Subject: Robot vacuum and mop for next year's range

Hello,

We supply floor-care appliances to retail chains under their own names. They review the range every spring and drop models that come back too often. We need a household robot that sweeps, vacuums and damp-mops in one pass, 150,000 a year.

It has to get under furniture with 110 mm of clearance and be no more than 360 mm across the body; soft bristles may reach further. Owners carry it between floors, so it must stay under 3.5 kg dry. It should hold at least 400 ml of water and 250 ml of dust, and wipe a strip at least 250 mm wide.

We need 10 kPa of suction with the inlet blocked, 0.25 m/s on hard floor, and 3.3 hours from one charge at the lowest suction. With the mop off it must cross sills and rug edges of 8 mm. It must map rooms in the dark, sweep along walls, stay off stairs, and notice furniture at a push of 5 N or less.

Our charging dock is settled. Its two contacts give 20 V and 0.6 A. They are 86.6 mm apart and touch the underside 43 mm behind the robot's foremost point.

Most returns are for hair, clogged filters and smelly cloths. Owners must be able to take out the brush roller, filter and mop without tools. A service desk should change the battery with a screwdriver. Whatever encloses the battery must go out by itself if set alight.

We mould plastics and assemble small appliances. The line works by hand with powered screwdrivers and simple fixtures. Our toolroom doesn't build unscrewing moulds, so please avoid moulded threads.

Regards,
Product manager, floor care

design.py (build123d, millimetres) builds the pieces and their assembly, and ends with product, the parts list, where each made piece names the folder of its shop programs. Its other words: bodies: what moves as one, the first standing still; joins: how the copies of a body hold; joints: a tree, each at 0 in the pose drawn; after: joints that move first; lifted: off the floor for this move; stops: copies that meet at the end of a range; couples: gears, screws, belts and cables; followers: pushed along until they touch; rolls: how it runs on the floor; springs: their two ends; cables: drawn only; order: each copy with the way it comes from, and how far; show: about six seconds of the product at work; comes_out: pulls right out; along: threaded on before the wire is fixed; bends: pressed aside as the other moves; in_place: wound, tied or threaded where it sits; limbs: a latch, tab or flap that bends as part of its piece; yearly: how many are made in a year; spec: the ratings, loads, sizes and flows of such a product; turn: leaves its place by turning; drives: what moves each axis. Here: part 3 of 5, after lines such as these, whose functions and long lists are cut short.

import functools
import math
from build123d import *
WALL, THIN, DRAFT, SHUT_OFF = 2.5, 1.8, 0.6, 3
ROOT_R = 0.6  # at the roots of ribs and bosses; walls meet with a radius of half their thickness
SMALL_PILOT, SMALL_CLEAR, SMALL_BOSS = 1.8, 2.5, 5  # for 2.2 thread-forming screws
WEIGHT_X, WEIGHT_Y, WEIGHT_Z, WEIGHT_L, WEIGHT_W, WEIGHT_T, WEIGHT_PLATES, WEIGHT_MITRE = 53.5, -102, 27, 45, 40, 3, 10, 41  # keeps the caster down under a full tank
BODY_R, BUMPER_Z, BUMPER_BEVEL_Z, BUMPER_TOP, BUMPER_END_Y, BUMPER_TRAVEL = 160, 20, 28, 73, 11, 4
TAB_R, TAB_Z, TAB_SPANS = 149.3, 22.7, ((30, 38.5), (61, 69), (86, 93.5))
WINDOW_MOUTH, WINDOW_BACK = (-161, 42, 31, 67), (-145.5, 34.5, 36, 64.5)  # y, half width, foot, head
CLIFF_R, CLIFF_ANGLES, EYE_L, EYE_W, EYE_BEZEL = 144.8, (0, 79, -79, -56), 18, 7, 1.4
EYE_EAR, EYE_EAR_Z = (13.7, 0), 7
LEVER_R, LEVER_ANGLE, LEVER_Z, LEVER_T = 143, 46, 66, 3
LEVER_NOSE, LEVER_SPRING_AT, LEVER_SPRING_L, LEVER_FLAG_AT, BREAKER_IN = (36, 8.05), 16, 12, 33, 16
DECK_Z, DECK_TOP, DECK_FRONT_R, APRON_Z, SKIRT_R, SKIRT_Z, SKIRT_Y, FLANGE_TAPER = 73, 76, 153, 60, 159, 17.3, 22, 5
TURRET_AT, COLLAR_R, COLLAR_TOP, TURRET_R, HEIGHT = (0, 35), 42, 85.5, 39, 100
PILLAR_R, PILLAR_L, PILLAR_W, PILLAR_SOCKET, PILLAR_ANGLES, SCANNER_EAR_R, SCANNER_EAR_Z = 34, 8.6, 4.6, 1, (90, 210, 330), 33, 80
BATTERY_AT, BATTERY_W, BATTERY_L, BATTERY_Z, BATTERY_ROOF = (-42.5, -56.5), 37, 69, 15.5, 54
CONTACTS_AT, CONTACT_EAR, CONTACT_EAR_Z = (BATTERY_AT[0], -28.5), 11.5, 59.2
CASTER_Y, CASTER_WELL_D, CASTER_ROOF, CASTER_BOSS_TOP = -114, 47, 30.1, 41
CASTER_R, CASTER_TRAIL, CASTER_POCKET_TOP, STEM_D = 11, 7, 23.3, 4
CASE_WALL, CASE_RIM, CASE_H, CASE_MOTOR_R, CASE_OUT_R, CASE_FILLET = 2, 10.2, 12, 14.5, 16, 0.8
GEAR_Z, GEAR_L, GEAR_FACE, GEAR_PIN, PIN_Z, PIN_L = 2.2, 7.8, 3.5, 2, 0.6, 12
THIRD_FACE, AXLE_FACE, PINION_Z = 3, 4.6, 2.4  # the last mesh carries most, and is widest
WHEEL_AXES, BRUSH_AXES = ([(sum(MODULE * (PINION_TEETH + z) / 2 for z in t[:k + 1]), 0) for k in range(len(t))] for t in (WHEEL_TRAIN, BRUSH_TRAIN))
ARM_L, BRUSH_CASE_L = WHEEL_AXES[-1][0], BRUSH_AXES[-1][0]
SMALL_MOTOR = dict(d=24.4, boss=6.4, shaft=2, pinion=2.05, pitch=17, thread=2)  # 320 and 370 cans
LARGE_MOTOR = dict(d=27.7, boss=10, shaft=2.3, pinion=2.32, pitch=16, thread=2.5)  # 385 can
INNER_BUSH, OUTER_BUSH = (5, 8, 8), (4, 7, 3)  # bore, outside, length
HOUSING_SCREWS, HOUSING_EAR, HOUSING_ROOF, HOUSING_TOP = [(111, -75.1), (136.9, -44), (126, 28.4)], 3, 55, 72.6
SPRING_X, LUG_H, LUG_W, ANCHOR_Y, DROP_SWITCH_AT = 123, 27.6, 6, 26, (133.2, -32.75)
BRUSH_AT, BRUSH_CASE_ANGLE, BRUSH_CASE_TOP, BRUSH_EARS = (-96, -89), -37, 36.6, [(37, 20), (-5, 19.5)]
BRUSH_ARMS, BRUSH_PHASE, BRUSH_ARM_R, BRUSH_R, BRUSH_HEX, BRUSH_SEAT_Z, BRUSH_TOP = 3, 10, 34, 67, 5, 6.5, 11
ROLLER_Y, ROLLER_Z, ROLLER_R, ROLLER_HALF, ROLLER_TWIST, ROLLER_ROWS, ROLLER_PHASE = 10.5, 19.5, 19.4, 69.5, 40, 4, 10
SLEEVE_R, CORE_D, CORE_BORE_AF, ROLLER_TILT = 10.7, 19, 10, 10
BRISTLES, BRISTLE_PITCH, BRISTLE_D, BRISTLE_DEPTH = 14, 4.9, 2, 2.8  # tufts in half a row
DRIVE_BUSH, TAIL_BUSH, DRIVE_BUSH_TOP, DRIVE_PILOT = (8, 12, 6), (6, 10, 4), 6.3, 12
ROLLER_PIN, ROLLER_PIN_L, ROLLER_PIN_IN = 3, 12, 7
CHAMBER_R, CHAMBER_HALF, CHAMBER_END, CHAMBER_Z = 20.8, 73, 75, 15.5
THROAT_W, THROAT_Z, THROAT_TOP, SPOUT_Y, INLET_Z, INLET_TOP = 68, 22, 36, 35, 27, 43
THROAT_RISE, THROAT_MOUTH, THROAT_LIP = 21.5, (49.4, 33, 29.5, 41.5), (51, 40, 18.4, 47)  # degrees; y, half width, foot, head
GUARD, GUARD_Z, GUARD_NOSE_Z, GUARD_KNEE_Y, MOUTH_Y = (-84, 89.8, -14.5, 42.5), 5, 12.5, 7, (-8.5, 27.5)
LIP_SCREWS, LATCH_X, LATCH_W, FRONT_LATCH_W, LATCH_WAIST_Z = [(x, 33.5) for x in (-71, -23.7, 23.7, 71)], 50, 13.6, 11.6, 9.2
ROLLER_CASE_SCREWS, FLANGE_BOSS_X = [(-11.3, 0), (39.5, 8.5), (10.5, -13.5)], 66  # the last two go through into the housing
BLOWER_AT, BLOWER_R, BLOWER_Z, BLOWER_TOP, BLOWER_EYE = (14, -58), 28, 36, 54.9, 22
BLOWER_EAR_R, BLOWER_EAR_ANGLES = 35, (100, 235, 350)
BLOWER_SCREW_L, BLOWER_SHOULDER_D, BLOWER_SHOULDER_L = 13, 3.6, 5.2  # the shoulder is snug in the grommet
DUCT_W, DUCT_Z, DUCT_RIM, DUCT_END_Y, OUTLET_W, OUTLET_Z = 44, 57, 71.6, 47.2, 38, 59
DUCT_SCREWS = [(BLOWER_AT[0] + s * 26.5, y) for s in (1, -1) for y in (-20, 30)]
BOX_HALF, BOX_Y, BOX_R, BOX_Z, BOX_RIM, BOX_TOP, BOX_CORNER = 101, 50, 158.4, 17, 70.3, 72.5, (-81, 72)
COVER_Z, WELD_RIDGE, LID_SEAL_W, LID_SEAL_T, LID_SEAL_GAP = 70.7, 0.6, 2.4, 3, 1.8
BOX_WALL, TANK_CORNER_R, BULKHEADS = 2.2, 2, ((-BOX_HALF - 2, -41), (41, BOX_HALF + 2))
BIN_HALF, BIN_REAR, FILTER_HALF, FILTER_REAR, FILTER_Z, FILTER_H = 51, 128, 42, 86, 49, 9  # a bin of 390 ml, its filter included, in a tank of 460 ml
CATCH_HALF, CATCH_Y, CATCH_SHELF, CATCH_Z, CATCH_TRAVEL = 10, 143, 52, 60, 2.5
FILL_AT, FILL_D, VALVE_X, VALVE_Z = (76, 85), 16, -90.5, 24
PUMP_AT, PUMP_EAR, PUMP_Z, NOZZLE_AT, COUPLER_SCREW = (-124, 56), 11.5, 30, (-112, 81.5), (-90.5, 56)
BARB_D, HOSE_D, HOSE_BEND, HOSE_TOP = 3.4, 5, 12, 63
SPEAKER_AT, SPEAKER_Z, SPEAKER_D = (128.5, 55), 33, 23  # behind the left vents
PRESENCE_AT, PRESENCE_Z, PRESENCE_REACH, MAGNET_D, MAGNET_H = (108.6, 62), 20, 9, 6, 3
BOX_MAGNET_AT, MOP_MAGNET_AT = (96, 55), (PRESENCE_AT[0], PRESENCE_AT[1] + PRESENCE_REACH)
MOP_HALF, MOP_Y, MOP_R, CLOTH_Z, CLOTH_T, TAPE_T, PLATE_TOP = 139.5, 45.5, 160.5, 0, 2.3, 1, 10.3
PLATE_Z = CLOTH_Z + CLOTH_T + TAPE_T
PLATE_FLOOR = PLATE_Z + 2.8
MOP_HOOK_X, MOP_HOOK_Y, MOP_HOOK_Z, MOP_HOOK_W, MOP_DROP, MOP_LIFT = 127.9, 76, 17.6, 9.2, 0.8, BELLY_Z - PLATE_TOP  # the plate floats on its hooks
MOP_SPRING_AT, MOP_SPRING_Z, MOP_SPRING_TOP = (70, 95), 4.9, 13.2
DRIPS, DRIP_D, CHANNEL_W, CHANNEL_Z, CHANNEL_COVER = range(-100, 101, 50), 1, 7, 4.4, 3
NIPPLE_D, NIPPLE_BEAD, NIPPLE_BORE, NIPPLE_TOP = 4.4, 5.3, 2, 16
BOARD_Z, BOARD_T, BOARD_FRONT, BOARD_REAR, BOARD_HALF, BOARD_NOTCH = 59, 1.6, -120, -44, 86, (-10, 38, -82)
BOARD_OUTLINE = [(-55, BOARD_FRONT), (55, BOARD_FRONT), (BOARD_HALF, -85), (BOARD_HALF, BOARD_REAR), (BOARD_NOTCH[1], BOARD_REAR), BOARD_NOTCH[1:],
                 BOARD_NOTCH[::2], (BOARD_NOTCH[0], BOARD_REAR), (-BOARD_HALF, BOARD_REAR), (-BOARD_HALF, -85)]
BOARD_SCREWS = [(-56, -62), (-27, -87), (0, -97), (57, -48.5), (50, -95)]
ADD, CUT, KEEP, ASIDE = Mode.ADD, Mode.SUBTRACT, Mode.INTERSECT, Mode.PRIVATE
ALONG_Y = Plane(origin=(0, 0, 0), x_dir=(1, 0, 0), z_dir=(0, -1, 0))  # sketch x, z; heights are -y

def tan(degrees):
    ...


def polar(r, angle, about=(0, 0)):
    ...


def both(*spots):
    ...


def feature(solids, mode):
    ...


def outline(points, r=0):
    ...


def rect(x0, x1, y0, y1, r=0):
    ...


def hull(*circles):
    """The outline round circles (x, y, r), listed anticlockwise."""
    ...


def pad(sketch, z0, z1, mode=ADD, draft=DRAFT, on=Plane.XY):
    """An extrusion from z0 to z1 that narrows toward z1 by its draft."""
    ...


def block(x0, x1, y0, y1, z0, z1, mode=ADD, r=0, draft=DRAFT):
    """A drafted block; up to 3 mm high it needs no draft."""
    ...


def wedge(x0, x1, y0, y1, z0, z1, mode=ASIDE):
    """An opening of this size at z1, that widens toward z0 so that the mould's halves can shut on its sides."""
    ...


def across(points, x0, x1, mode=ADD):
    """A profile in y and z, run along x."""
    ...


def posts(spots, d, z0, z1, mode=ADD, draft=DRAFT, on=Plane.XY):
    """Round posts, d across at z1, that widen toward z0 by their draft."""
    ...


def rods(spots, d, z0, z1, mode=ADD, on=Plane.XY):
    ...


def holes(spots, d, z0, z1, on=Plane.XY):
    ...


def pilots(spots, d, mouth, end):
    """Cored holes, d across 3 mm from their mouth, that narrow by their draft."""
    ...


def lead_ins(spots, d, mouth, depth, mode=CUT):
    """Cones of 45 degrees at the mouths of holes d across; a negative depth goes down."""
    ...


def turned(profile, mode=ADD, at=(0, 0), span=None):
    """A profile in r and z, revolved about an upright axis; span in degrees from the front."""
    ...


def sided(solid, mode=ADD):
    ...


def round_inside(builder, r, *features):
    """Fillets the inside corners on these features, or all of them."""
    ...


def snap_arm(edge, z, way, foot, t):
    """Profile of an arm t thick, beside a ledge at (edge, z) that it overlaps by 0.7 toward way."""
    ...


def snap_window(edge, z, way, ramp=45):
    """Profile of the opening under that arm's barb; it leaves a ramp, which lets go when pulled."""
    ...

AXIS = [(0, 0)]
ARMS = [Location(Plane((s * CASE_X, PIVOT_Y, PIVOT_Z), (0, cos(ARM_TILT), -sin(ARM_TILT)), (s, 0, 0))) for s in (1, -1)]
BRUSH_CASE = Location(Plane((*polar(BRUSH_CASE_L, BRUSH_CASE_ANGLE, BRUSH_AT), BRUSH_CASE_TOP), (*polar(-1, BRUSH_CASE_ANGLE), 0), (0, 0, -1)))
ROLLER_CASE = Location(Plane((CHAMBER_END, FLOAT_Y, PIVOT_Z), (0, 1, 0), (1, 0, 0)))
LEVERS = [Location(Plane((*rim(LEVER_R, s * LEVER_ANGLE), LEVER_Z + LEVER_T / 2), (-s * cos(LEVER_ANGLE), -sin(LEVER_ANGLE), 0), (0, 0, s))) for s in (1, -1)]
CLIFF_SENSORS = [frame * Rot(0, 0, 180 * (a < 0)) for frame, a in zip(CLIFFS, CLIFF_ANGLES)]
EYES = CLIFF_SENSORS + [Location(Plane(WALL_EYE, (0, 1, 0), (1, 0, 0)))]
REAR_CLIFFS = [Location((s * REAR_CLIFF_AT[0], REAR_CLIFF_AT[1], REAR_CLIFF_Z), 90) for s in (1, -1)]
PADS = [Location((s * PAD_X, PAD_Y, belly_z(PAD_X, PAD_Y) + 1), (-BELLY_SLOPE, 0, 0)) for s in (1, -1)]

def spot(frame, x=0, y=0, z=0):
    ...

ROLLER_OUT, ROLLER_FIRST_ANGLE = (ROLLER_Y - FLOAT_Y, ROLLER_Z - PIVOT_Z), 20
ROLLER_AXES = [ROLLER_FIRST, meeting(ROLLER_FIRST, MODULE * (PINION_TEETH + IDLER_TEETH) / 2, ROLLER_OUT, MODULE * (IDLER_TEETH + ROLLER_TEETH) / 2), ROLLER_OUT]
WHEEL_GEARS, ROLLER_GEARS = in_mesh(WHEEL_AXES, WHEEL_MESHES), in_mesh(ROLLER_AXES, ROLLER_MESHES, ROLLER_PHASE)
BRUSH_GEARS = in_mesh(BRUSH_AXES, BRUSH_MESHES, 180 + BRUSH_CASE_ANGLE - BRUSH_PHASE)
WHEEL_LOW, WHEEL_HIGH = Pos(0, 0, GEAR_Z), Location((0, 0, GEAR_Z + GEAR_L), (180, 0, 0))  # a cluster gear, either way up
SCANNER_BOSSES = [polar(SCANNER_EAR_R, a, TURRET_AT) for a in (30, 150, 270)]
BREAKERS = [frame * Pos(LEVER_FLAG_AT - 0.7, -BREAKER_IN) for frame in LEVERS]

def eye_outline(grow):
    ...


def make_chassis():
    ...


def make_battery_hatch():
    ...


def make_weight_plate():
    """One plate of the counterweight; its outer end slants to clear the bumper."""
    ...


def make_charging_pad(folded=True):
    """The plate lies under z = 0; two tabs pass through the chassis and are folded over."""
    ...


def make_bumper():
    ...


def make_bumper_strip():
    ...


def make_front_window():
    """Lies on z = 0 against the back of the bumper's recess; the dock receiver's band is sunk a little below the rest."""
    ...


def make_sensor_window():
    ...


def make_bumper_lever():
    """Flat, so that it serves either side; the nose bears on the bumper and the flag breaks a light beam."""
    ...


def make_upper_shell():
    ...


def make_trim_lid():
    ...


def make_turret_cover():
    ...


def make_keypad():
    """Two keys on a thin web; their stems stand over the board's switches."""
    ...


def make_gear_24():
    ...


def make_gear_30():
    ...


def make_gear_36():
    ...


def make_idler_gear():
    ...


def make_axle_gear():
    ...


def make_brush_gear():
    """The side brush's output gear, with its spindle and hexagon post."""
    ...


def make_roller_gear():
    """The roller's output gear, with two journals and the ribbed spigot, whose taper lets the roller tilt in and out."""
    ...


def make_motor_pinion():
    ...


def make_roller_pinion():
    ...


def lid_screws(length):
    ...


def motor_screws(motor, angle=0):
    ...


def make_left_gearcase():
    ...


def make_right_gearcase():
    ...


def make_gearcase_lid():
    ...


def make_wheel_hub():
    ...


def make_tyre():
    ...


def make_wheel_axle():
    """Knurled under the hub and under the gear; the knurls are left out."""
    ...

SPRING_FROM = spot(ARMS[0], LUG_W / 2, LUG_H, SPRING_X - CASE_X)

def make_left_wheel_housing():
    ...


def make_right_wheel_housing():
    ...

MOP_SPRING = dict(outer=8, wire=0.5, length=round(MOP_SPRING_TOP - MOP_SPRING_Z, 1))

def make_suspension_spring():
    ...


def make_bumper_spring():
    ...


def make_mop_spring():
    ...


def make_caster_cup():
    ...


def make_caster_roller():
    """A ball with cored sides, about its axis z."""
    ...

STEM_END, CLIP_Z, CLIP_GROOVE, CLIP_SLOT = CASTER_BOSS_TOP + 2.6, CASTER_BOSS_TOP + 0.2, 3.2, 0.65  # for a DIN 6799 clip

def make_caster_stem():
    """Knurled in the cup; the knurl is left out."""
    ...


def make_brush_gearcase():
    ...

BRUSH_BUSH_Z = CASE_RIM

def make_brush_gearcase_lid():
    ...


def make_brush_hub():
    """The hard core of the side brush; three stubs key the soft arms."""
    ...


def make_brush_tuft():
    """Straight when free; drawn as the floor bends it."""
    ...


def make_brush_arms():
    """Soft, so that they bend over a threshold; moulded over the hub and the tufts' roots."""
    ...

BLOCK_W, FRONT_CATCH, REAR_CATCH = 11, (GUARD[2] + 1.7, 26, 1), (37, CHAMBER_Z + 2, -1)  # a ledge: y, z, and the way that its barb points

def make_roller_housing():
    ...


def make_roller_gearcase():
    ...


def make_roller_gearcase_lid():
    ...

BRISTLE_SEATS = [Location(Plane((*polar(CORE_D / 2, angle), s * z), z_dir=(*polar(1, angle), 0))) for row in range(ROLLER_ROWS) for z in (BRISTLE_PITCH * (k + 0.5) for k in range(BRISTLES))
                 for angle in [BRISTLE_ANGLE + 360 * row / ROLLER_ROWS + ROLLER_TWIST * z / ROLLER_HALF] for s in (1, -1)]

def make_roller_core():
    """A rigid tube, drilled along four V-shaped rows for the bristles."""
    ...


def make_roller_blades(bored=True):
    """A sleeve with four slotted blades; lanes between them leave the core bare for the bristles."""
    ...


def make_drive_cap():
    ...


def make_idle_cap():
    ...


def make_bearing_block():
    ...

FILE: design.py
def above_guard(lift):
    _, _, y0, y1 = GUARD
    slope = (GUARD_NOSE_Z - GUARD_Z) / (GUARD_KNEE_Y - y0)
    return across([(y0 - 30, GUARD_NOSE_Z + lift + 30 * slope), (GUARD_KNEE_Y, GUARD_Z + lift), (y1 - 3 - lift * 0.4, GUARD_Z + lift), (y1 + 7 - lift * 0.4, GUARD_Z + lift + 10), (y1 + 30, 60), (y0 - 30, 60)], -120, 120, ASIDE)


def latch_part(profile, width):
    """A profile in y and z, run across a latch on either side; the latch and its window taper alike."""
    return sided(across(profile, LATCH_X - width, LATCH_X + width, ASIDE) & block(LATCH_X - width / 2, LATCH_X + width / 2, -50, 50, 0, 35, ASIDE, draft=SHUT_OFF), ASIDE)


def catch_windows():
    return latch_part(snap_window(*FRONT_CATCH), FRONT_LATCH_W) + latch_part(snap_window(*REAR_CATCH), LATCH_W)


def latch_notches(z):
    """The notches round the rear latches, from z to their waist at the nail grips."""
    return sided(wedge(LATCH_X - LATCH_W / 2 - 0.8, LATCH_X + LATCH_W / 2 + 0.8, REAR_CATCH[0] + 1.75, GUARD[3] + 1, z, LATCH_WAIST_Z), ASIDE)


def tail_notch():
    """Room for the boss of the roller gear's outer bush."""
    return wedge(GUARD[1] - 3, GUARD[1] + 1, ROLLER_Y - 6.5, ROLLER_Y + 6.5, CHAMBER_Z, ROLLER_Z - TAIL_BUSH[1] / 2 - 2)


def make_roller_guard():
    x0, x1, y0, y1 = GUARD
    with BuildPart() as guard:
        block(*GUARD, CHAMBER_Z, GUARD_Z - 1, r=1.5)
        add(block(x0 + 1.5, x1 - 1.5, y0 + 1.5, y1 - 1.5, CHAMBER_Z + 1, GUARD_Z, ASIDE) & above_guard(THIN), mode=CUT)
        round_inside(guard, ROOT_R)
        feature(latch_notches(0) + latch_notches(CHAMBER_Z), CUT)
        feature(latch_part(snap_arm(*REAR_CATCH, 1, 1.2), LATCH_W), ADD)
        feature(latch_part(snap_arm(*FRONT_CATCH, 10, 1.2), FRONT_LATCH_W), ADD)
        y = REAR_CATCH[0] + 1.75
        feature(latch_part([(y - 1, 1), (y, 1), (y + 0.1, 8.5), (y1 - 0.2, 8.5), (y1 - 0.2, 10), (y - 1, 10)], LATCH_W), ADD)  # nail grips
        round_inside(guard, ROOT_R, *latch_part([(y - 1, 8), (y1, 8), (y1, 11), (y - 1, 11)], LATCH_W / 2))
        sided(block(12, 24, y0 + 0.2, FRONT_CATCH[0] + 0.2, 12, CHAMBER_Z + 2.5, ASIDE))  # lugs ahead of and behind the housing take the floor's drag off the latches
        lugs = sided(block(59, 66, ROLLER_Y + CHAMBER_R + 2.3, REAR_CATCH[0] - 0.8, GUARD_Z, CHAMBER_Z + 2.5, ASIDE))
        keeper = block(-CHAMBER_END - 2, -CHAMBER_END, ROLLER_Y - 4, ROLLER_Y + 4, GUARD_Z, ROLLER_Z - BLOCK_W / 2)  # holds the bearing block in
        round_inside(guard, ROOT_R, *lugs, keeper)
        posts(LIP_SCREWS, 7.4, GUARD_Z, GUARD_Z + 3.4)
        add(above_guard(0), mode=KEEP)
        block(-CHAMBER_HALF, CHAMBER_HALF, *MOUTH_Y, 0, CHAMBER_Z, CUT, draft=0)
        block(CHAMBER_END + 2.5, CHAMBER_END + 5.5, MOUTH_Y[0] - 2, 36, 0, CHAMBER_Z, CUT, draft=0)
        add(block(-CHAMBER_END - 2, CHAMBER_END + 5.5, y0 + 2.4, y0 + 4, 0, CHAMBER_Z, ASIDE, draft=0) - above_guard(0.6), mode=CUT)
        feature([*catch_windows(), tail_notch()], CUT)
        holes(LIP_SCREWS, 4.6, 0, GUARD_Z + 2)
        holes(LIP_SCREWS, SMALL_CLEAR, 0, CHAMBER_Z)
    return guard.part


SCRAPER = (22.2, 0)  # the floating head rides on it


def make_guard_lip():
    """A scraper behind the roller, and the ramp that leads the dirt from it up to the throat."""
    z, y, mouth = GUARD_Z + THIN, ROLLER_Y + CHAMBER_R, MOUTH_Y[1]
    with BuildPart() as lip:
        across([SCRAPER, (mouth - 1.2, z + 0.4), (y - 0.4, 13), (y, CHAMBER_Z - 0.1), (y + 1.6, CHAMBER_Z - 0.1), (y + 1.7, 12), (mouth + 1.5, z), (mouth - 0.1, z), (SCRAPER[0] + 1.2, SCRAPER[1])], 0.3 - CHAMBER_HALF, CHAMBER_HALF - 0.3)
        posts(LIP_SCREWS, SMALL_BOSS, GUARD_Z + 3.4, CHAMBER_Z - 0.1)
        holes(LIP_SCREWS, 7.8, 0, GUARD_Z + 3.4)
        pilots(LIP_SCREWS, SMALL_PILOT, CHAMBER_Z, GUARD_Z)
    return lip.part


THROAT = Location((0, SPOUT_Y, THROAT_Z), (THROAT_RISE - 90, 0, 0))  # z points along the throat


def throat_loft(*sections):
    """A loft through upright sections (y, half width, foot, head), in the throat's own frame."""
    return THROAT.inverse() * loft([ALONG_Y.offset(-y) * rect(-w, w, z0, z1, 2) for y, w, z0, z1 in sections], ruled=True, mode=ASIDE)


def throat_dish():
    """The hollow of the lip, from the mouth to the edge."""
    (y, w, z0, z1), (edge, half, foot, head) = THROAT_MOUTH, THROAT_LIP
    return throat_loft((y, w + 2, z0 - 3, z1 + 0.9), (edge, half - 1, foot + 1.2, head - 1))


def make_throat():
    """A soft duct whose floor rises from the roller housing to above the bin's sill. Its dished lip, drawn free, lies round the inlet wherever the housing floats, and suction presses it on."""
    (y, w, z0, z1), (edge, half, foot, head), rise = THROAT_MOUTH, THROAT_LIP, 0.8 * tan(THROAT_RISE)
    with BuildPart() as throat:
        add(throat_loft((SPOUT_Y, THROAT_W / 2 + 1.6, THROAT_Z - 1.6, THROAT_TOP + 1.6), (y - 0.9, w + 2.9, z0 - 4, z1 + 1.7), (edge - 0.8, half, foot - rise, head - rise), THROAT_LIP))
        add(throat_loft((SPOUT_Y, THROAT_W / 2, THROAT_Z, THROAT_TOP), THROAT_MOUTH), mode=CUT)
        add(throat_dish(), mode=CUT)
    return throat.part


# ---------------------------------------------------------------- air and water

def duct_plan(inset):
    (x, y), r = BLOWER_AT, DUCT_W / 2 - inset
    with BuildSketch() as plan:
        with BuildLine():
            Polyline((x + r, y), (x + r, DUCT_END_Y - inset), (x - r, DUCT_END_Y - inset), (x - r, y))
            ThreePointArc((x - r, y), (x, y - r), (x + r, y))
        make_face()
    return plan.sketch


def outlet_notch(y0, y1, top):
    return block(BLOWER_AT[0] - OUTLET_W / 2, BLOWER_AT[0] + OUTLET_W / 2, y0, y1, top + 1, OUTLET_Z, ASIDE, draft=3)


def make_air_duct():
    """An open channel; the deck is its roof."""
    x = BLOWER_AT[0]
    with BuildPart() as duct:
        pad(duct_plan(0), DUCT_Z, DUCT_RIM)
        for y in {y for _, y in DUCT_SCREWS}:
            pad(hull((DUCT_SCREWS[-1][0], y, 3.5), (DUCT_SCREWS[0][0], y, 3.5)), DUCT_Z, DUCT_Z + THIN, draft=0)
        round_inside(duct, ROOT_R)
        block(x - DUCT_W / 2 - 2, x + DUCT_W / 2 + 2, DUCT_END_Y - 2, DUCT_END_Y, DUCT_Z, DECK_Z)
        round_inside(duct, THIN / 2, block(-BODY_R, BODY_R, DUCT_END_Y - 3, DUCT_END_Y, DUCT_Z, DUCT_RIM - 1, ASIDE))
        pad(duct_plan(THIN), DECK_Z, DUCT_Z + THIN, CUT)
        round_inside(duct, THIN / 2, pad(duct_plan(THIN / 2), DUCT_Z, DUCT_RIM - 1, ASIDE, 0))
        add(outlet_notch(DUCT_END_Y - 4, DUCT_END_Y + 3, DECK_Z), mode=CUT)
        holes([BLOWER_AT], BLOWER_EYE, DUCT_Z, DUCT_Z + THIN)
        holes(DUCT_SCREWS, SMALL_CLEAR, DUCT_Z, DUCT_Z + THIN)
    return duct.part


def cut_sheet(thickness, outer, *openings):
    with BuildPart() as sheet:
        pad(outer, 0, thickness, draft=0)
        for opening in openings:
            pad(opening, 0, thickness, CUT, 0)
    return sheet.part


def make_duct_seal():
    w = OUTLET_W / 2
    return cut_sheet(4, rect(-w - 7, w + 7, OUTLET_Z - 3.5, DECK_Z - 0.2, 1), rect(-w, w, OUTLET_Z, DECK_Z - 4.2, 1))


def make_duct_gasket():
    """Lies on the duct's rim, and is squeezed by 30 per cent under the deck."""
    with BuildPart() as gasket:
        pad(duct_plan(-1), 0, 2, draft=0)
        pad(duct_plan(3), 0, 2, CUT, 0)
        block(-BODY_R, BODY_R, DUCT_END_Y - 3.5, BODY_R, 0, 2, CUT)
    return gasket.part


def make_blower_seal():
    with BuildPart() as seal:
        rods(AXIS, BLOWER_EYE + 12, 0, 3)
        holes(AXIS, BLOWER_EYE, 0, 3)
    return seal.part


def make_exhaust_foam():
    return cut_sheet(6, rect(-9.5, 9.5, -10, 10, 1))


FLAP_TOP, FLAP_HEM = INLET_TOP + 5.5, 4.5


def make_inlet_flap():
    return cut_sheet(0.5, rect(-THROAT_W / 2 - 2, THROAT_W / 2 + 2, INLET_Z - 3 - FLAP_TOP, 0, 2))


def box_plan(inset):
    x, y = BOX_CORNER
    with BuildSketch() as plan:
        Circle(BOX_R - inset)
        add(rect(inset - BOX_HALF, BOX_HALF - inset, BOX_Y + inset, 170), mode=KEEP)
        add(rect(-BODY_R, x + inset, 0, y + inset, BOX_WALL / 2 + inset), mode=CUT)
        fillet(plan.vertices().sort_by_distance((x, y))[2:], TANK_CORNER_R + BOX_WALL - inset)
    return plan.sketch


def bin_plan(grow, front=BOX_Y + BOX_WALL):
    return rect(-BIN_HALF - grow, BIN_HALF + grow, front, BIN_REAR + grow, 3)


def tank_plan(inset):
    with BuildSketch() as plan:
        add(box_plan(BOX_WALL + inset))
        add(bin_plan(WALL + inset, 0), mode=CUT)
        add(rect(-CATCH_HALF - THIN - inset, CATCH_HALF + THIN + inset, CATCH_Y - THIN - inset, 170, 1.5 * THIN + inset), mode=CUT)
        front, *_, rear = plan.vertices().filter_by_position(Axis.X, -BIN_HALF - 6, BIN_HALF + 6).group_by(Axis.Y)
        fillet(front + rear, TANK_CORNER_R - inset)
    return plan.sketch


def box_openings():
    """The dirt inlet and the valve's seat, both in walls that face forward."""
    inlet = pad(rect(-THROAT_W / 2 + 1, THROAT_W / 2 - 1, INLET_Z, INLET_TOP, 2), 1 - BOX_Y, -BOX_Y - 4, ASIDE, DRAFT, ALONG_Y)
    return [inlet, rods([(VALVE_X, VALVE_Z)], 7, 1 - BOX_CORNER[1], -BOX_CORNER[1] - 4, ASIDE, ALONG_Y)]


def box_rooms():
    lean = (BOX_RIM - BOX_Z) * tan(DRAFT)
    with BuildPart() as tank:
        pad(box_plan(BOX_WALL), BOX_RIM, BOX_Z + BOX_WALL)
        pad(bin_plan(WALL + lean, 0), BOX_Z, BOX_RIM + 0.01, CUT)
        block(-CATCH_HALF - THIN - lean, CATCH_HALF + THIN + lean, CATCH_Y - THIN - lean, 170, BOX_Z, BOX_RIM + 0.01, CUT, 1.5 * THIN + lean)
    return [pad(bin_plan(0), BOX_RIM, BOX_Z + BOX_WALL, ASIDE), tank.part]


def finger_grip(grow):
    return block(-CATCH_HALF - 0.4 - grow, CATCH_HALF + 0.4 + grow, CATCH_Y - 0.4 - grow, 170, BOX_Z - 1, CATCH_SHELF - THIN + grow, ASIDE)


def button_slot():
    return wedge(-6.8, 6.8, BOX_R - 4, BODY_R + 2, BOX_RIM + 1, CATCH_Z - CATCH_TRAVEL)


def make_bin_and_tank():
    """The bin in the middle, the tank round it, the catch's well at the rear with a finger grip under it."""
    with BuildPart() as box:
        pad(box_plan(0), BOX_RIM, BOX_Z)
        feature(box_rooms(), CUT)
        round_inside(box, BOX_WALL / 2)
        block(-CATCH_HALF, CATCH_HALF, CATCH_Y, BOX_R - 2.2, BOX_RIM, CATCH_SHELF, CUT)
        add(finger_grip(0), mode=CUT)
        round_inside(box, THIN / 2)
        for y in (BOX_Y + 12, FILTER_REAR - 5):  # the filter's ledges
            sided(block(FILTER_HALF - 3, BIN_HALF + 1, y - 0.85, y + 0.85, BOX_Z + 1, FILTER_Z, ASIDE))
        sided(block(FILTER_HALF - 0.7, FILTER_HALF + 2.2, BOX_Y + 1, BOX_Y + BOX_WALL + LID_SEAL_GAP + 0.45, BOX_Z + 1, BOX_RIM - LID_SEAL_T - 0.1, ASIDE))  # close the filter's pocket under the lid's seal
        round_inside(box, ROOT_R)
        posts([(0, CATCH_Y + 6.6)], 4.4, CATCH_SHELF, CATCH_SHELF + 3)
        posts([BOX_MAGNET_AT], MAGNET_D + 2.4, BOX_Z + 1, BOX_Z + MAGNET_H + THIN)
        holes([BOX_MAGNET_AT], MAGNET_D + 0.1, BOX_Z, BOX_Z + MAGNET_H)
        feature([*box_openings(), button_slot()], CUT)
        add(outlet_notch(BOX_Y - 3, BOX_Y + 4, BOX_RIM), mode=CUT)
    return box.part

def make_tank_cover():
    """A ridge all round the tank directs the weld's energy. The cover is drawn standing on it, before it melts."""
    with BuildPart() as cover:
        pad(tank_plan(-0.9 - WELD_RIDGE / 2), COVER_Z, BOX_RIM, draft=30)
        pad(tank_plan(-0.9 + WELD_RIDGE / 2), COVER_Z, BOX_RIM, CUT, -30)
        pad(tank_plan(0.15), COVER_Z, BOX_RIM - 1, draft=0)  # centres the cover and traps the flash
        pad(tank_plan(1.35), COVER_Z, BOX_RIM - 1, CUT, 0)
        pad(box_plan(0), BOX_TOP, COVER_Z, draft=0)
        pad(bin_plan(1, 0), BOX_RIM, BOX_TOP, CUT, 0)
        rods([FILL_AT], FILL_D + 15.4, COVER_Z - 1.5, COVER_Z)
        holes([FILL_AT], FILL_D + 12, BOX_TOP - 1.5, BOX_TOP)  # room for a nail under the plug
        holes([FILL_AT], FILL_D, COVER_Z - 2, BOX_TOP)
        block(-6.3, 6.3, CATCH_Y + 2.2, CATCH_Y + 6.3, BOX_TOP, COVER_Z, CUT)
    return cover.part


def inside_bin(inset):
    return rect(inset - BIN_HALF, BIN_HALF - inset, BOX_Y + BOX_WALL + inset, BIN_REAR - inset, max(3 - inset, 0.8))


def make_bin_lid():
    """Plugs into the bin with its seal, and is pushed up through the outlet; the filter's foam frame is squeezed into the pocket under it, which opens to that outlet."""
    y, skirt = BOX_Y + BOX_WALL + LID_SEAL_GAP, BOX_RIM - LID_SEAL_T
    with BuildPart() as lid:
        pad(inside_bin(LID_SEAL_GAP), BOX_RIM, skirt, draft=0)
        pad(inside_bin(LID_SEAL_GAP + 1.5), BOX_RIM, skirt, CUT, 0)
        pad(bin_plan(0.8, BOX_Y), BOX_TOP, BOX_RIM)
        inner, outer, back = FILTER_HALF - 0.55, FILTER_HALF + 1.55, FILTER_REAR - 0.55
        with BuildSketch(mode=ASIDE) as pocket:
            add(rect(-outer, outer, 0, back + outer - inner, 1 + outer - inner))
            feature([rect(-inner, inner, 0, back, 1), rect(-outer, outer, 0, y)], CUT)
        pad(pocket.sketch, BOX_RIM, FILTER_Z)
        for x in (-22, 0, 22):  # ribs that the filter stops on
            block(x - 0.7, x + 0.7, y + 6, FILTER_REAR, BOX_RIM, FILTER_Z + FILTER_H)
        round_inside(lid, 0.75, pad(inside_bin(LID_SEAL_GAP + 1), BOX_RIM, FILTER_Z, ASIDE, 0))  # the seal's seat stays square
    return lid.part


def make_lid_seal():
    """Stuck round the lid's skirt; the bin's walls squeeze it by a quarter, and so hold the lid."""
    return cut_sheet(LID_SEAL_T, inside_bin(LID_SEAL_GAP - LID_SEAL_W), inside_bin(LID_SEAL_GAP))


def make_box_catch():
    with BuildPart() as catch:
        block(0.4 - CATCH_HALF, CATCH_HALF - 0.4, CATCH_Y + 0.4, BOX_R - 2.6, CATCH_Z, COVER_Z, r=1)
        block(-6.5, 6.5, BOX_R - 3.5, BODY_R, CATCH_Z, CATCH_Z + 3)
        block(2 - CATCH_HALF, CATCH_HALF - 2, CATCH_Y + 2, BOX_R - 4.2, CATCH_Z, COVER_Z - THIN, CUT)
        hook = across([(CATCH_Y + 2.5, COVER_Z), (CATCH_Y + 2.55, DECK_Z - 0.3), (CATCH_Y + 5.2, DECK_Z + 1.6), (CATCH_Y + 5.95, DECK_Z + 1.6), (CATCH_Y + 6, COVER_Z)], -7, 7, ASIDE)
        add(hook & block(-6, 6, CATCH_Y, BOX_R, COVER_Z, DECK_TOP, ASIDE))
        posts([(0, CATCH_Y + 6.6)], 3.8, COVER_Z - THIN, COVER_Z - THIN - 3)
    return catch.part


def make_tank_plug():
    with BuildPart() as plug:
        r = FILL_D / 2
        turned([(0, 1.4), (r + 3, 1.4), (r + 3, 0), (r + 0.3, 0), (r + 0.3, -1.9), (r + 0.7, -2.5), (r - 0.5, -5), (r - 1.8, -5), (r - 1.8, 0), (0, 0)])  # the bead catches under the cover
        holes(AXIS, 0.8, 0, 1.4)  # lets air in as the pump draws
    return plug.part


def mop_plan(inset):
    with BuildSketch() as plan:
        Circle(MOP_R - inset)
        add(rect(inset - MOP_HALF, MOP_HALF - inset, MOP_Y + inset, 200, max(4.5 - inset, 1)), mode=KEEP)
    return plan.sketch


MOP_CATCH = (MOP_HOOK_X - 0.1, MOP_HOOK_Z + MOP_DROP + 0.06, -1)


def mop_hook_part(profile):
    """A profile in x and z, run across a hook on either side; the hook and its window taper alike."""
    w = MOP_HOOK_W
    return sided(pad(outline(profile), -MOP_HOOK_Y - w, w - MOP_HOOK_Y, ASIDE, 0, ALONG_Y) & block(0, BODY_R, MOP_HOOK_Y - w / 2, MOP_HOOK_Y + w / 2, 0, 30, ASIDE, draft=SHUT_OFF), ASIDE)


def mop_windows():
    return mop_hook_part(snap_window(*MOP_CATCH, ramp=36))


def channel_plan(grow):
    (x, y), w = NOZZLE_AT, CHANNEL_W / 2 + grow
    return rect(x - 1 - w, DRIPS[-1] + w, y - w, y + w, 1.5 + grow)


def make_mop_plate():
    """Floats on two hooks and two springs. The pump fills a closed channel in bursts, so that all drip holes run alike."""
    floor, nozzle_y = PLATE_FLOOR, NOZZLE_AT[1]
    with BuildPart() as plate:
        pad(mop_plan(1.5), PLATE_TOP, PLATE_Z)
        pad(mop_plan(1.5 + WALL), PLATE_TOP, floor, CUT)
        sided(block(MOP_HALF - 2.5, MOP_HALF + 1, 64, 74, PLATE_TOP, PLATE_TOP - 2, ASIDE))  # finger tabs
        pad(channel_plan(1.5), floor, PLATE_TOP)
        pad(channel_plan(1.5), PLATE_Z, PLATE_Z - TAPE_T, draft=0)  # land, from which the cloth wicks the water
        pad(channel_plan(0), PLATE_TOP, PLATE_TOP - CHANNEL_COVER, CUT, 0)
        pad(channel_plan(-0.7), PLATE_TOP - CHANNEL_COVER, CHANNEL_Z, CUT, 0)
        for x in (-90, -45, 0, 45, 90):
            block(x - 0.8, x + 0.8, nozzle_y + 4.2, math.sqrt((MOP_R - 2.6) ** 2 - x ** 2), floor, PLATE_TOP - 2)
        holes([(x, nozzle_y) for x in DRIPS], DRIP_D, PLATE_Z - TAPE_T, floor)
        holes(both(MOP_SPRING_AT), MOP_SPRING["outer"] + 2, MOP_SPRING_Z, floor)
        rods(both(MOP_SPRING_AT), MOP_SPRING["outer"] - 2 * MOP_SPRING["wire"] + 0.08, MOP_SPRING_Z, MOP_SPRING_Z + 1.5)  # grips the spring's closed end
        rods([MOP_MAGNET_AT], MAGNET_D + 2.6, floor, floor + MAGNET_H)
        holes([MOP_MAGNET_AT], MAGNET_D + 0.1, floor, floor + MAGNET_H)
        feature(mop_hook_part(snap_arm(*MOP_CATCH, floor - 1, 1.4)), ADD)
        feature(mop_windows(), CUT)
    return plate.part


def make_channel_cover():
    """Pressed into the mop's channel; its nipple slides in the chassis's socket, and seals there with a narrow bead."""
    r, bead, top = NIPPLE_D / 2, NIPPLE_BEAD / 2, NIPPLE_TOP - PLATE_TOP + CHANNEL_COVER
    with BuildPart() as cover:
        pad(channel_plan(0.35), 0, CHANNEL_COVER, draft=0)
        turned([(0, CHANNEL_COVER), (r, CHANNEL_COVER), (r, top - 1.7), (bead, top - 1.2), (bead, top - 0.9), (r - 0.4, top), (0, top)], at=NOZZLE_AT)
        holes([NOZZLE_AT], NIPPLE_BORE, 0, top)
    return cover.part


def make_mop_cloth():
    return cut_sheet(CLOTH_T, mop_plan(0))


def make_main_board():
    with BuildPart() as board:
        pad(outline(BOARD_OUTLINE, 2), 0, BOARD_T, draft=0)
        holes(BOARD_SCREWS, 2.7, 0, BOARD_T)
    return board.part


# ---------------------------------------------------------------- bought parts

def pan_screw(d, length, head, height, point):
    with BuildPart() as screw:
        turned([(0, -length), (d / 2 - (0.4 * d if point else 0.12 * d), -length), (d / 2, (0.8 * d if point else 0.12 * d) - length), (d / 2, 0), (head / 2, 0), (head / 2, height * 0.55), (head / 3, height), (0, height)])
        with PolarLocations(0, 2, angular_range=180):
            block(-head / 4, head / 4, -d / 8, d / 8, height, height * 0.45, CUT)
    return screw.part


def make_small_screw():
    return pan_screw(2.2, 6.5, 4.2, 1.8, True)


def make_large_screw():
    return pan_screw(2.9, 9.5, 5.5, 2.4, True)


def make_blower_screw():
    """Its shoulder seats on the boss, so that the grommet stays soft; its head is wider than the hole in the blower's ear."""
    with BuildPart() as screw:
        add(pan_screw(2.9, BLOWER_SCREW_L, 8, 2.4, True))
        rods(AXIS, BLOWER_SHOULDER_D, 0, -BLOWER_SHOULDER_L)
    return screw.part


def make_weight_screw():
    return pan_screw(2.9, 38, 5.5, 2.4, True)


def make_flange_screw():
    return pan_screw(2.2, 19, 4.2, 1.8, True)


def make_motor_screw():
    return pan_screw(2, 4, 4, 1.6, False)


def make_roller_motor_screw():
    return pan_screw(2.5, 4, 5, 2.1, False)


def dowel(d, length):
    with BuildPart() as pin:
        rods(AXIS, d, 0, length)
        chamfer(pin.edges().filter_by(GeomType.CIRCLE), 0.2)
    return pin.part


def bush(bore, outer, length):
    with BuildPart() as ring:
        rods(AXIS, outer, 0, length)
        holes(AXIS, bore, 0, length)
    return ring.part


def make_stem_clip():
    with BuildPart() as clip:
        add(bush(CLIP_GROOVE, 7, 0.6))
        pad(outline([(0, -1.35), (4, -1.7), (4, 1.7), (0, 1.35)]), 0, 0.6, CUT, 0)
    return clip.part


def can_motor(motor, length, angle=0, encoder=False):
    """The can's front lies on z = 0, with two tapped holes; the terminals or the encoder stand at its tail."""
    with BuildPart() as can:
        rods(AXIS, motor["d"], 0, 4 - length)
        fillet(can.edges().group_by(Axis.Z)[-1], 0.8)
        rods(AXIS, motor["d"] - 0.6, 4 - length, -length)
        rods(AXIS, motor["boss"], 0, 1.7)
        holes(AXIS, motor["shaft"] + 0.04, -5, 2)
        holes(motor_screws(motor, angle), motor["thread"], -3, 0)
        for s in (1, -1):
            block(-1.2, 1.2, s * motor["d"] / 3 - 0.2, s * motor["d"] / 3 + 0.2, -length, -length - 2.5)
        rods(AXIS, motor["boss"], -length, -length - 1.5)
        if encoder:
            rods(AXIS, motor["d"] - 2, -length - 1.5, -length - 2.7)
            rods(AXIS, 12, -length - 2.7, -length - 5.5)
    return can.part


def motor_shaft(motor):
    with BuildPart() as shaft:
        rods(AXIS, motor["shaft"], -4.9, 7.5)
    return shaft.part


def make_blower():
    """The volute with its eye on top, its outlet toward -y, three ears, and the motor under it."""
    h = BLOWER_TOP - BLOWER_Z
    with BuildPart() as blower:
        rods(AXIS, 2 * BLOWER_R, 0, h)
        block(9, BLOWER_R - 0.5, -34, 0, 0, h, draft=0)
        for a in BLOWER_EAR_ANGLES:
            pad(hull((*polar(BLOWER_EAR_R, a), 5), (*polar(BLOWER_R - 4, a), 7)), 0, 1.5, draft=0)
        rods(AXIS, 30, 0, -15)
        holes(AXIS, 2 * BLOWER_R - 3.6, 1.8, h - 1.8)
        block(10.6, BLOWER_R - 2.1, -35, 0, 1.8, h - 1.8, CUT, draft=0)
        holes(AXIS, BLOWER_EYE, h - 2, h)
        holes(AXIS, 3.05, -12, 2)
        holes([polar(BLOWER_EAR_R, a) for a in BLOWER_EAR_ANGLES], 6, 0, 1.5)
    return blower.part


def make_impeller():
    with BuildPart() as impeller:
        rods(AXIS, 3, -11.9, 6)
        rods(AXIS, 44, 4, 5.2)
        with PolarLocations(0, 9):
            pad(outline([(9, 0), (9.8, 0), (16, 7), (17.5, 13), (16.7, 13), (15.2, 7.3)]), 5.2, 14.5, draft=0)
        rods(AXIS, 44, 14.5, 15.7)
        holes(AXIS, BLOWER_EYE, 14.5, 15.7)
    return impeller.part


def make_grommet():
    with BuildPart() as grommet:
        turned([(1.5, -2), (4.5, -2), (4.5, 0), (3, 0), (3, 1.5), (4.5, 1.5), (4.5, 3.5), (1.5, 3.5)])
    return grommet.part


def make_scanner_base():
    ear = SCANNER_EAR_Z - DECK_TOP
    with BuildPart() as base:
        rods(AXIS, 55, 0, 8)
        for x, y in SCANNER_BOSSES:
            pad(hull((x - TURRET_AT[0], y - TURRET_AT[1], 3), (0, 0, 8)), ear, ear + 1.5, draft=0)
        holes([(x - TURRET_AT[0], y - TURRET_AT[1]) for x, y in SCANNER_BOSSES], SMALL_CLEAR, ear, ear + 2)
        holes(AXIS, 20.1, 2, 8)
    return base.part


def make_scanner_rotor():
    with BuildPart() as rotor:
        rods(AXIS, 20, 2.05, 8.5)
        rods(AXIS, 53, 8.5, 21.5)
        fillet(rotor.edges().group_by(Axis.Z)[-1], 1.5)
        holes([(-9, 15), (9, 15)], 7, 21, 30, ALONG_Y)  # laser and receiver
    return rotor.part


CONTACT_PINS, CONTACT_PIN_D, CONTACT_PIN_TOP, CONTACT_DEPTH = [(x, 0) for x in (-4, 0, 4)], 2, CONTACT_EAR_Z + 3.5, 5


def make_battery():
    """Four 18650 cells in a sleeve, with the protection board and three sprung sockets between them."""
    sockets = [(x, y + CONTACTS_AT[1] - BATTERY_AT[1]) for x, y in CONTACT_PINS]
    with BuildPart() as pack:
        pad(rect(-BATTERY_W / 2, BATTERY_W / 2, 0, BATTERY_W, 9.2), -BATTERY_L / 2, BATTERY_L / 2, draft=0, on=ALONG_Y)
        holes(sockets, CONTACT_PIN_D, BATTERY_W - CONTACT_DEPTH - 1, BATTERY_W)
        lead_ins(sockets, CONTACT_PIN_D, BATTERY_W, -0.7)
    return pack.part


def make_battery_contacts():
    """A block on two ears at z = 0; its three pins plug into the pack."""
    with BuildPart() as contacts:
        block(-7, 7, -3.5, 3.5, BATTERY_ROOF - CONTACT_EAR_Z, 0, draft=0)
        pad(hull((-CONTACT_EAR, 0, 3.5), (CONTACT_EAR, 0, 3.5)), 0, 1.5, draft=0)
        holes(CONTACT_PINS, CONTACT_PIN_D, BATTERY_ROOF - CONTACT_EAR_Z, 1.5)
        holes([(-CONTACT_EAR, 0), (CONTACT_EAR, 0)], SMALL_CLEAR, 0, 1.5)
    return contacts.part


def make_contact_pin():
    with BuildPart() as pin:
        rods(AXIS, CONTACT_PIN_D, BATTERY_Z + BATTERY_W - CONTACT_DEPTH, CONTACT_PIN_TOP)
        chamfer(pin.edges().sort_by(Axis.Z)[0], 0.6)
    return pin.part


def make_battery_foam():
    return cut_sheet(2, rect(-9, 9, -30, 18, 1))


def infrared_sensor(ear):
    with BuildPart() as sensor:
        pad(eye_outline(-1.28), 2, 6, draft=0)
        block(-EYE_L / 2, EYE_L / 2, -EYE_W / 2, EYE_W / 2, 6, EYE_EAR_Z)
        block(-3.5, 3.5, -2, 2, EYE_EAR_Z, 9)
        holes([(-4, 0), (4, 0)], 3, 2, 4)
        if ear:
            pad(hull((EYE_L / 2 - 2, 0, 2.4), (*EYE_EAR, 2.4)), EYE_EAR_Z, EYE_EAR_Z + 1.5, draft=0)
            holes([EYE_EAR], SMALL_CLEAR, EYE_EAR_Z, EYE_EAR_Z + 1.5)
    return sensor.part


def make_front_sensor():
    with BuildPart() as sensor:
        pad(rect(-28, 28, 41, 62, 2), 0, -6, draft=0)
        rods([(-14, 50), (0, 52), (14, 50)], 7, 0, 1.5)
    return sensor.part


def make_beam_breaker():
    """A slotted light barrier with a screw ear behind it."""
    with BuildPart() as breaker:
        block(-6, 6, -4.2, 2, -3, 3, draft=0)
        block(-2.2, 2.2, -3, 3, -4, 4, CUT, draft=0)
        block(-3, 3, -9.6, -4, -0.75, 0.75)
        holes([(0, -7)], SMALL_CLEAR, -1, 1)
    return breaker.part


SWITCH_HINGE, SWITCH_T = (-5.4, 5.3), 5.8


def make_drop_switch():
    with BuildPart() as case:
        block(-6.4, 6.4, -1.5, 5, 0, SWITCH_T, draft=0)
        holes([(-3.25, 0), (3.25, 0)], 2, 0, SWITCH_T)
        holes([SWITCH_HINGE], 1.3, 1.2, 4.6)
        for x in (-5.08, 0, 5.08):
            block(x - 0.25, x + 0.25, -5, -1.5, 2.3, 3.5)
    return case.part


def make_drop_switch_lever():
    with BuildPart() as lever:
        with Locations(Location((*SWITCH_HINGE, SWITCH_T / 2), 12.5)):
            Cylinder(0.6, 3.2)
            with Locations((5.4, 0)):
                Box(10.8, 0.3, 3.2)
    return lever.part


def make_pump():
    with BuildPart() as pump:
        rods(AXIS, 15, 0, -11)
        pad(hull((-PUMP_EAR, 0, 3), (PUMP_EAR, 0, 3)), 0, 1.5, draft=0)
        block(-8, 8, -8, 8, 0, 14, r=3, draft=0)
        rods([(0, -4), (0, 4)], BARB_D, 14, 20)
        holes([(0, -4), (0, 4)], 1.6, 10, 20)
        holes(AXIS, 11, 8, 10)
        holes([(-PUMP_EAR, 0), (PUMP_EAR, 0)], SMALL_CLEAR, 0, 2)
    return pump.part


def make_tank_valve():
    """A cross-slit valve, drawn open on the coupler's spigot; its flange lies on z = 0."""
    with BuildPart() as valve:
        turned([(3, 1.2), (5, 1.2), (5, 0), (3.7, 0), (3.7, -2.3), (4.1, -2.5), (2.6, -5), (1.8, -5), (1.8, 0)])
    return valve.part


def make_coupler():
    """An elbow: the spigot points to +y, the hose barb up, and the screw ear lies at the origin."""
    with BuildPart() as coupler:
        block(-3, 3, -3, 5, 0, 1.5)
        block(-3, 3, 4, 11, 0, 6, draft=0)
        rods([(0, 3)], 4, -11, -20.5, on=ALONG_Y)
        posts([(0, 3)], 2.6, -20.5, -23.6, draft=12.7, on=ALONG_Y)  # finds the valve
        rods([(0, 7.5)], BARB_D, 6, 12)
        holes([(0, 3)], 2, -6.7, -24, ALONG_Y)
        holes([(0, 7.5)], 1.6, 3, 12)
        holes(AXIS, SMALL_CLEAR, 0, 2)
    return coupler.part


def hose(start, end):
    """An arch of hose between two upright spigots, each at (x, y, z); its bore is drawn stretched all along."""
    with BuildPart() as arch:
        with BuildLine() as path:
            FilletPolyline(start, (*start[:2], HOSE_TOP), (*end[:2], HOSE_TOP), end, radius=HOSE_BEND)
        with BuildSketch(Plane(start)):
            Circle(HOSE_D / 2)
            Circle(BARB_D / 2 - 0.05, mode=CUT)
        sweep(path=path.line)
    return arch.part


def make_speaker():
    r = SPEAKER_D / 2
    with BuildPart() as speaker:
        turned([(0, -3.8), (6, -3.8), (6, -2), (r - 3, -2), (r - 2.2, 0), (r, 0), (r, 1.2), (r - 2, 1.2), (4, -0.3), (0, 0.4)])
    return speaker.part


def make_cable_holder():
    with BuildPart() as holder:
        block(-3, 3, -4, 4, 0, 8, draft=0)
        holes(AXIS, SMALL_PILOT, 0, 5.5)
        block(-4, 4, -2.5, 2.5, 6, 7.2, CUT)
    return holder.part


def make_filter():
    with BuildPart() as cartridge:
        block(-FILTER_HALF, FILTER_HALF, BOX_Y + BOX_WALL - 0.2, FILTER_REAR, 0, FILTER_H, r=1.2, draft=0)
        feature([block(x, x + 1.6, BOX_Y + 5, FILTER_REAR - 3, z, z + 7.5, ASIDE, draft=0) for k in range(19) for x, z in ((4 * k - 38, 0), (4 * k - 36, 1.5))], CUT)  # pleats
    return cartridge.part


def make_bristle_tuft():
    """Stapled into its hole. It stands 1 mm further out when free; drawn solid, as the floor bends it."""
    with BuildPart() as tuft:
        rods(AXIS, BRISTLE_D + 0.04, -BRISTLE_DEPTH, ROLLER_Z - CORE_D / 2 - 0.05)
    return tuft.part


def make_presence_sensor():
    """Two Hall switches hang from a plate on z = 0: the front one feels the box's magnet, the rear one the mop's."""
    with BuildPart() as sensor:
        block(-4, 4, -PRESENCE_REACH - 3, PRESENCE_REACH + 3, 0, 1.5, r=1)
        for y in (-PRESENCE_REACH, PRESENCE_REACH):
            block(-3.5, 3.5, y - 2.5, y + 2.5, 0, -5, draft=0)
        holes(AXIS, SMALL_CLEAR, 0, 1.5)
    return sensor.part


def make_hook_tape():
    return cut_sheet(TAPE_T, rect(-60, 60, -10, 10))


# ---------------------------------------------------------------- assembly

def from_above(spots, z):
    return [Location((x, y, z)) for x, y in spots]


def from_below(spots, z):
    return [Location((x, y, z), (180, 0, 0)) for x, y in spots]


def facing_rear(x, y, z=0, lean=0):
    return Location((x, y, z), (lean, 0, 0)) * Location(Plane((0, 0, 0), (-1, 0, 0), (0, 1, 0)))


def facing_front(x, y, z=0, lean=0):
    return Location((x, y, z), (90 + lean, 0, 0))


def way(frame, x=0, y=0, z=0):
    return [round(b - a, 6) for a, b in zip(spot(frame), spot(frame, x, y, z))]


CASES = [(ARMS[0], WHEEL_AXES, lid_screws(ARM_L)), (ARMS[1], WHEEL_AXES, lid_screws(ARM_L)), (BRUSH_CASE, BRUSH_AXES, lid_screws(BRUSH_CASE_L)), (ROLLER_CASE, ROLLER_AXES, ROLLER_CASE_SCREWS[:1])]
WHEELS = [arm * WHEEL_GEARS[3] for arm in ARMS]
ROLLER = Pos(-CHAMBER_END, 0, 0) * ROLLER_CASE * ROLLER_GEARS[2]
BRUSH = Location((*BRUSH_AT, 0), 180 + BRUSH_CASE_ANGLE - BRUSH_GEARS[2].orientation.Z)
CASTER = Pos(0, CASTER_Y, 0)
CASTER_ROLLER = CASTER * Location((0, -CASTER_TRAIL, CASTER_R), (0, 90, 0))
DROP_SWITCHES = [Location((*DROP_SWITCH_AT, HOUSING_ROOF), 180), Location((-DROP_SWITCH_AT[0], DROP_SWITCH_AT[1], HOUSING_ROOF + SWITCH_T), (180, 0, 0))]
SUSPENSIONS = [facing_rear(s * SPRING_X, SPRING_FROM[1] + 0.14, SPRING_FROM[2]) for s in (1, -1)]
BUMPER_SPRINGS = [frame * Location((LEVER_SPRING_AT, -2.5, 0), (90, 0, 0)) for frame in LEVERS]
CATCH_SPRING_AT = Location((0, CATCH_Y + 6.6, CATCH_SHELF))
BEARING_BLOCK = Location(Plane((-ROLLER_HALF - THIN - 0.1, ROLLER_Y, ROLLER_Z), (0, 1, 0), (-1, 0, 0)))
FLAP = facing_rear(0, BOX_Y + BOX_WALL + (BOX_RIM - FLAP_TOP) * tan(DRAFT), FLAP_TOP, DRAFT)
FOAM_Z = (BLOWER_Z + BLOWER_TOP) / 2
MOP_SPRINGS = from_above(both(MOP_SPRING_AT), MOP_SPRING_Z)

if __name__ == "__main__":
    small, large, motor_screw, gear_pin = make_small_screw(), make_large_screw(), make_motor_screw(), dowel(GEAR_PIN, PIN_L)
    gear_24, gear_30, gear_36, axle_gear, small_pinion = make_gear_24(), make_gear_30(), make_gear_36(), make_axle_gear(), make_motor_pinion()
    wheel_motor, small_shaft, arm_lid = can_motor(SMALL_MOTOR, 30.8, encoder=True), motor_shaft(SMALL_MOTOR), make_gearcase_lid()
    hub, tyre, axle, long_bush, short_bush = make_wheel_hub(), make_tyre(), make_wheel_axle(), bush(*INNER_BUSH), bush(*OUTER_BUSH)
    suspension_spring, switch, switch_lever = make_suspension_spring(), make_drop_switch(), make_drop_switch_lever()
    charging_pad, window, eye, tuft, bristles = make_charging_pad(), make_sensor_window(), infrared_sensor(ear=True), make_brush_tuft(), make_bristle_tuft()
    lever, lever_spring, breaker, washer = make_bumper_lever(), make_bumper_spring(), make_beam_breaker(), bush(2.7, 6, 0.5)
    grommet, long_screw, roller_motor_screw, tape, contact_pin = make_grommet(), make_blower_screw(), make_roller_motor_screw(), make_hook_tape(), make_contact_pin()
    weight_plate, weight_screw, flange_screw, mop_spring, magnet = make_weight_plate(), make_weight_screw(), make_flange_screw(), make_mop_spring(), dowel(MAGNET_D, MAGNET_H)
    assembly = Compound(children=[
        Location() * make_chassis(),  # Chassis-1
        Location() * make_upper_shell(),  # Upper shell-1
        Location() * make_trim_lid(),  # Trim lid-1
        Location() * make_turret_cover(),  # Turret cover-1
        Location() * make_keypad(),  # Keypad-1
        Location() * make_battery_hatch(),  # Battery hatch-1
        *[Location((0, 0, WEIGHT_Z + k * WEIGHT_T)) * weight_plate for k in range(WEIGHT_PLATES)],  # Weight plate
        *[place * charging_pad for place in PADS],  # Charging pad
        *[place * window for place in EYES + REAR_CLIFFS],  # Sensor window
        *[place * eye for place in CLIFF_SENSORS + REAR_CLIFFS],  # Cliff sensor
        EYES[-1] * infrared_sensor(ear=False),  # Wall sensor-1
        Location() * make_bumper(),  # Bumper-1
        Location() * make_bumper_strip(),  # Bumper strip-1
        facing_front(0, WINDOW_BACK[0]) * make_front_window(),  # Front window-1
        facing_front(0, WINDOW_BACK[0] + 2.1 + TAB_Z * tan(DRAFT), 0, DRAFT) * make_front_sensor(),  # Obstacle sensor-1
        *[place * lever for place in LEVERS],  # Bumper lever
        *[place * lever_spring for place in BUMPER_SPRINGS],  # Bumper spring
        *[place * breaker for place in BREAKERS],  # Bumper light barrier
        *[Location((*spot(place)[:2], LEVER_Z - 0.7)) * washer for place in LEVERS],  # Lever washer
        ARMS[0] * make_left_gearcase(),  # Left gearcase-1
        ARMS[1] * make_right_gearcase(),  # Right gearcase-1
        *[arm * arm_lid for arm in ARMS],  # Gearcase lid
        *[arm * wheel_motor for arm in ARMS],  # Wheel motor
        *[arm * small_shaft for arm in ARMS],  # Wheel motor shaft
        *[case * Pos(0, 0, PINION_Z) * small_pinion for case in (*ARMS, BRUSH_CASE)],  # Motor pinion
        *[arm * WHEEL_GEARS[0] * WHEEL_LOW * gear_24 for arm in ARMS],  # Gear 24
        *[arm * WHEEL_GEARS[1] * WHEEL_HIGH * gear_30 for arm in ARMS],  # Gear 30
        BRUSH_CASE * BRUSH_GEARS[0] * WHEEL_LOW * gear_30,  # Gear 30-3
        *[arm * WHEEL_GEARS[2] * WHEEL_LOW * gear_36 for arm in ARMS],  # Gear 36
        BRUSH_CASE * BRUSH_GEARS[1] * WHEEL_HIGH * gear_36,  # Gear 36-3
        ROLLER_CASE * ROLLER_GEARS[0] * WHEEL_LOW * gear_36,  # Gear 36-4
        *[wheel * WHEEL_HIGH * axle_gear for wheel in WHEELS],  # Axle gear
        *[case * Pos(*at, PIN_Z) * gear_pin for case, axes, _ in CASES for at in axes[:-1]],  # Gear pin
        *[wheel * hub for wheel in WHEELS],  # Wheel hub
        *[wheel * tyre for wheel in WHEELS],  # Tyre
        *[wheel * axle for wheel in WHEELS],  # Wheel axle
        *[arm * Pos(ARM_L, 0, CASE_WALL - INNER_BUSH[2]) * long_bush for arm in ARMS],  # Inner axle bush
        *[arm * Pos(ARM_L, 0, CASE_RIM) * short_bush for arm in ARMS],  # Outer axle bush
        Location() * make_left_wheel_housing(),  # Left wheel housing-1
        Location() * make_right_wheel_housing(),  # Right wheel housing-1
        *[place * suspension_spring for place in SUSPENSIONS],  # Suspension spring
        *[place * switch for place in DROP_SWITCHES],  # Drop switch
        *[place * switch_lever for place in DROP_SWITCHES],  # Drop switch lever
        CASTER * make_caster_cup(),  # Caster cup-1
        CASTER_ROLLER * make_caster_roller(),  # Caster roller-1
        CASTER_ROLLER * Pos(0, 0, -15) * dowel(GEAR_PIN, 30),  # Caster pin-1
        CASTER * make_caster_stem(),  # Caster stem-1
        CASTER * Pos(0, 0, CLIP_Z + 0.02) * make_stem_clip(),  # Stem clip-1
        BRUSH_CASE * make_brush_gearcase(),  # Brush gearcase-1
        BRUSH_CASE * make_brush_gearcase_lid(),  # Brush gearcase lid-1
        BRUSH_CASE * can_motor(SMALL_MOTOR, 18),  # Brush motor-1
        BRUSH_CASE * small_shaft,  # Brush motor shaft-1
        BRUSH_CASE * BRUSH_GEARS[2] * make_brush_gear(),  # Brush gear-1
        BRUSH_CASE * Pos(BRUSH_CASE_L, 0, BRUSH_BUSH_Z) * bush(6, 10, 6),  # Brush bush-1
        BRUSH * make_brush_hub(),  # Brush hub-1
        BRUSH * make_brush_arms(),  # Brush arms-1
        *[BRUSH * Rot(0, 0, 360 * k / BRUSH_ARMS) * tuft for k in range(BRUSH_ARMS)],  # Brush tuft
        Location() * make_roller_housing(),  # Roller housing-1
        ROLLER_CASE * make_roller_gearcase(),  # Roller gearcase-1
        ROLLER_CASE * make_roller_gearcase_lid(),  # Roller gearcase lid-1
        ROLLER_CASE * can_motor(LARGE_MOTOR, 37.8, ROLLER_FIRST_ANGLE),  # Roller motor-1
        ROLLER_CASE * motor_shaft(LARGE_MOTOR),  # Roller motor shaft-1
        ROLLER_CASE * Pos(0, 0, PINION_Z) * make_roller_pinion(),  # Roller pinion-1
        ROLLER_CASE * ROLLER_GEARS[1] * WHEEL_HIGH * make_idler_gear(),  # Idler gear-1
        ROLLER_CASE * ROLLER_GEARS[2] * make_roller_gear(),  # Roller gear-1
        ROLLER_CASE * Pos(*ROLLER_OUT, DRIVE_BUSH_TOP - DRIVE_BUSH[2]) * bush(*DRIVE_BUSH),  # Drive bush-1
        ROLLER_CASE * Pos(*ROLLER_OUT, CASE_RIM) * bush(*TAIL_BUSH),  # Tail bush-1
        ROLLER * make_roller_core(),  # Roller core-1
        ROLLER * make_roller_blades(),  # Roller blades-1
        *[ROLLER * seat * bristles for seat in BRISTLE_SEATS],  # Bristle tuft
        ROLLER * Pos(0, 0, ROLLER_HALF) * make_drive_cap(),  # Drive cap-1
        ROLLER * Location((0, 0, -ROLLER_HALF), (180, 0, 0)) * make_idle_cap(),  # Idle cap-1

        ROLLER * Pos(0, 0, ROLLER_PIN_IN - THIN - ROLLER_HALF - ROLLER_PIN_L) * dowel(ROLLER_PIN, ROLLER_PIN_L),  # Roller pin-1
        BEARING_BLOCK * make_bearing_block(),  # Bearing block-1
        BEARING_BLOCK * bush(3.04, 6, 4),  # Roller bush-1
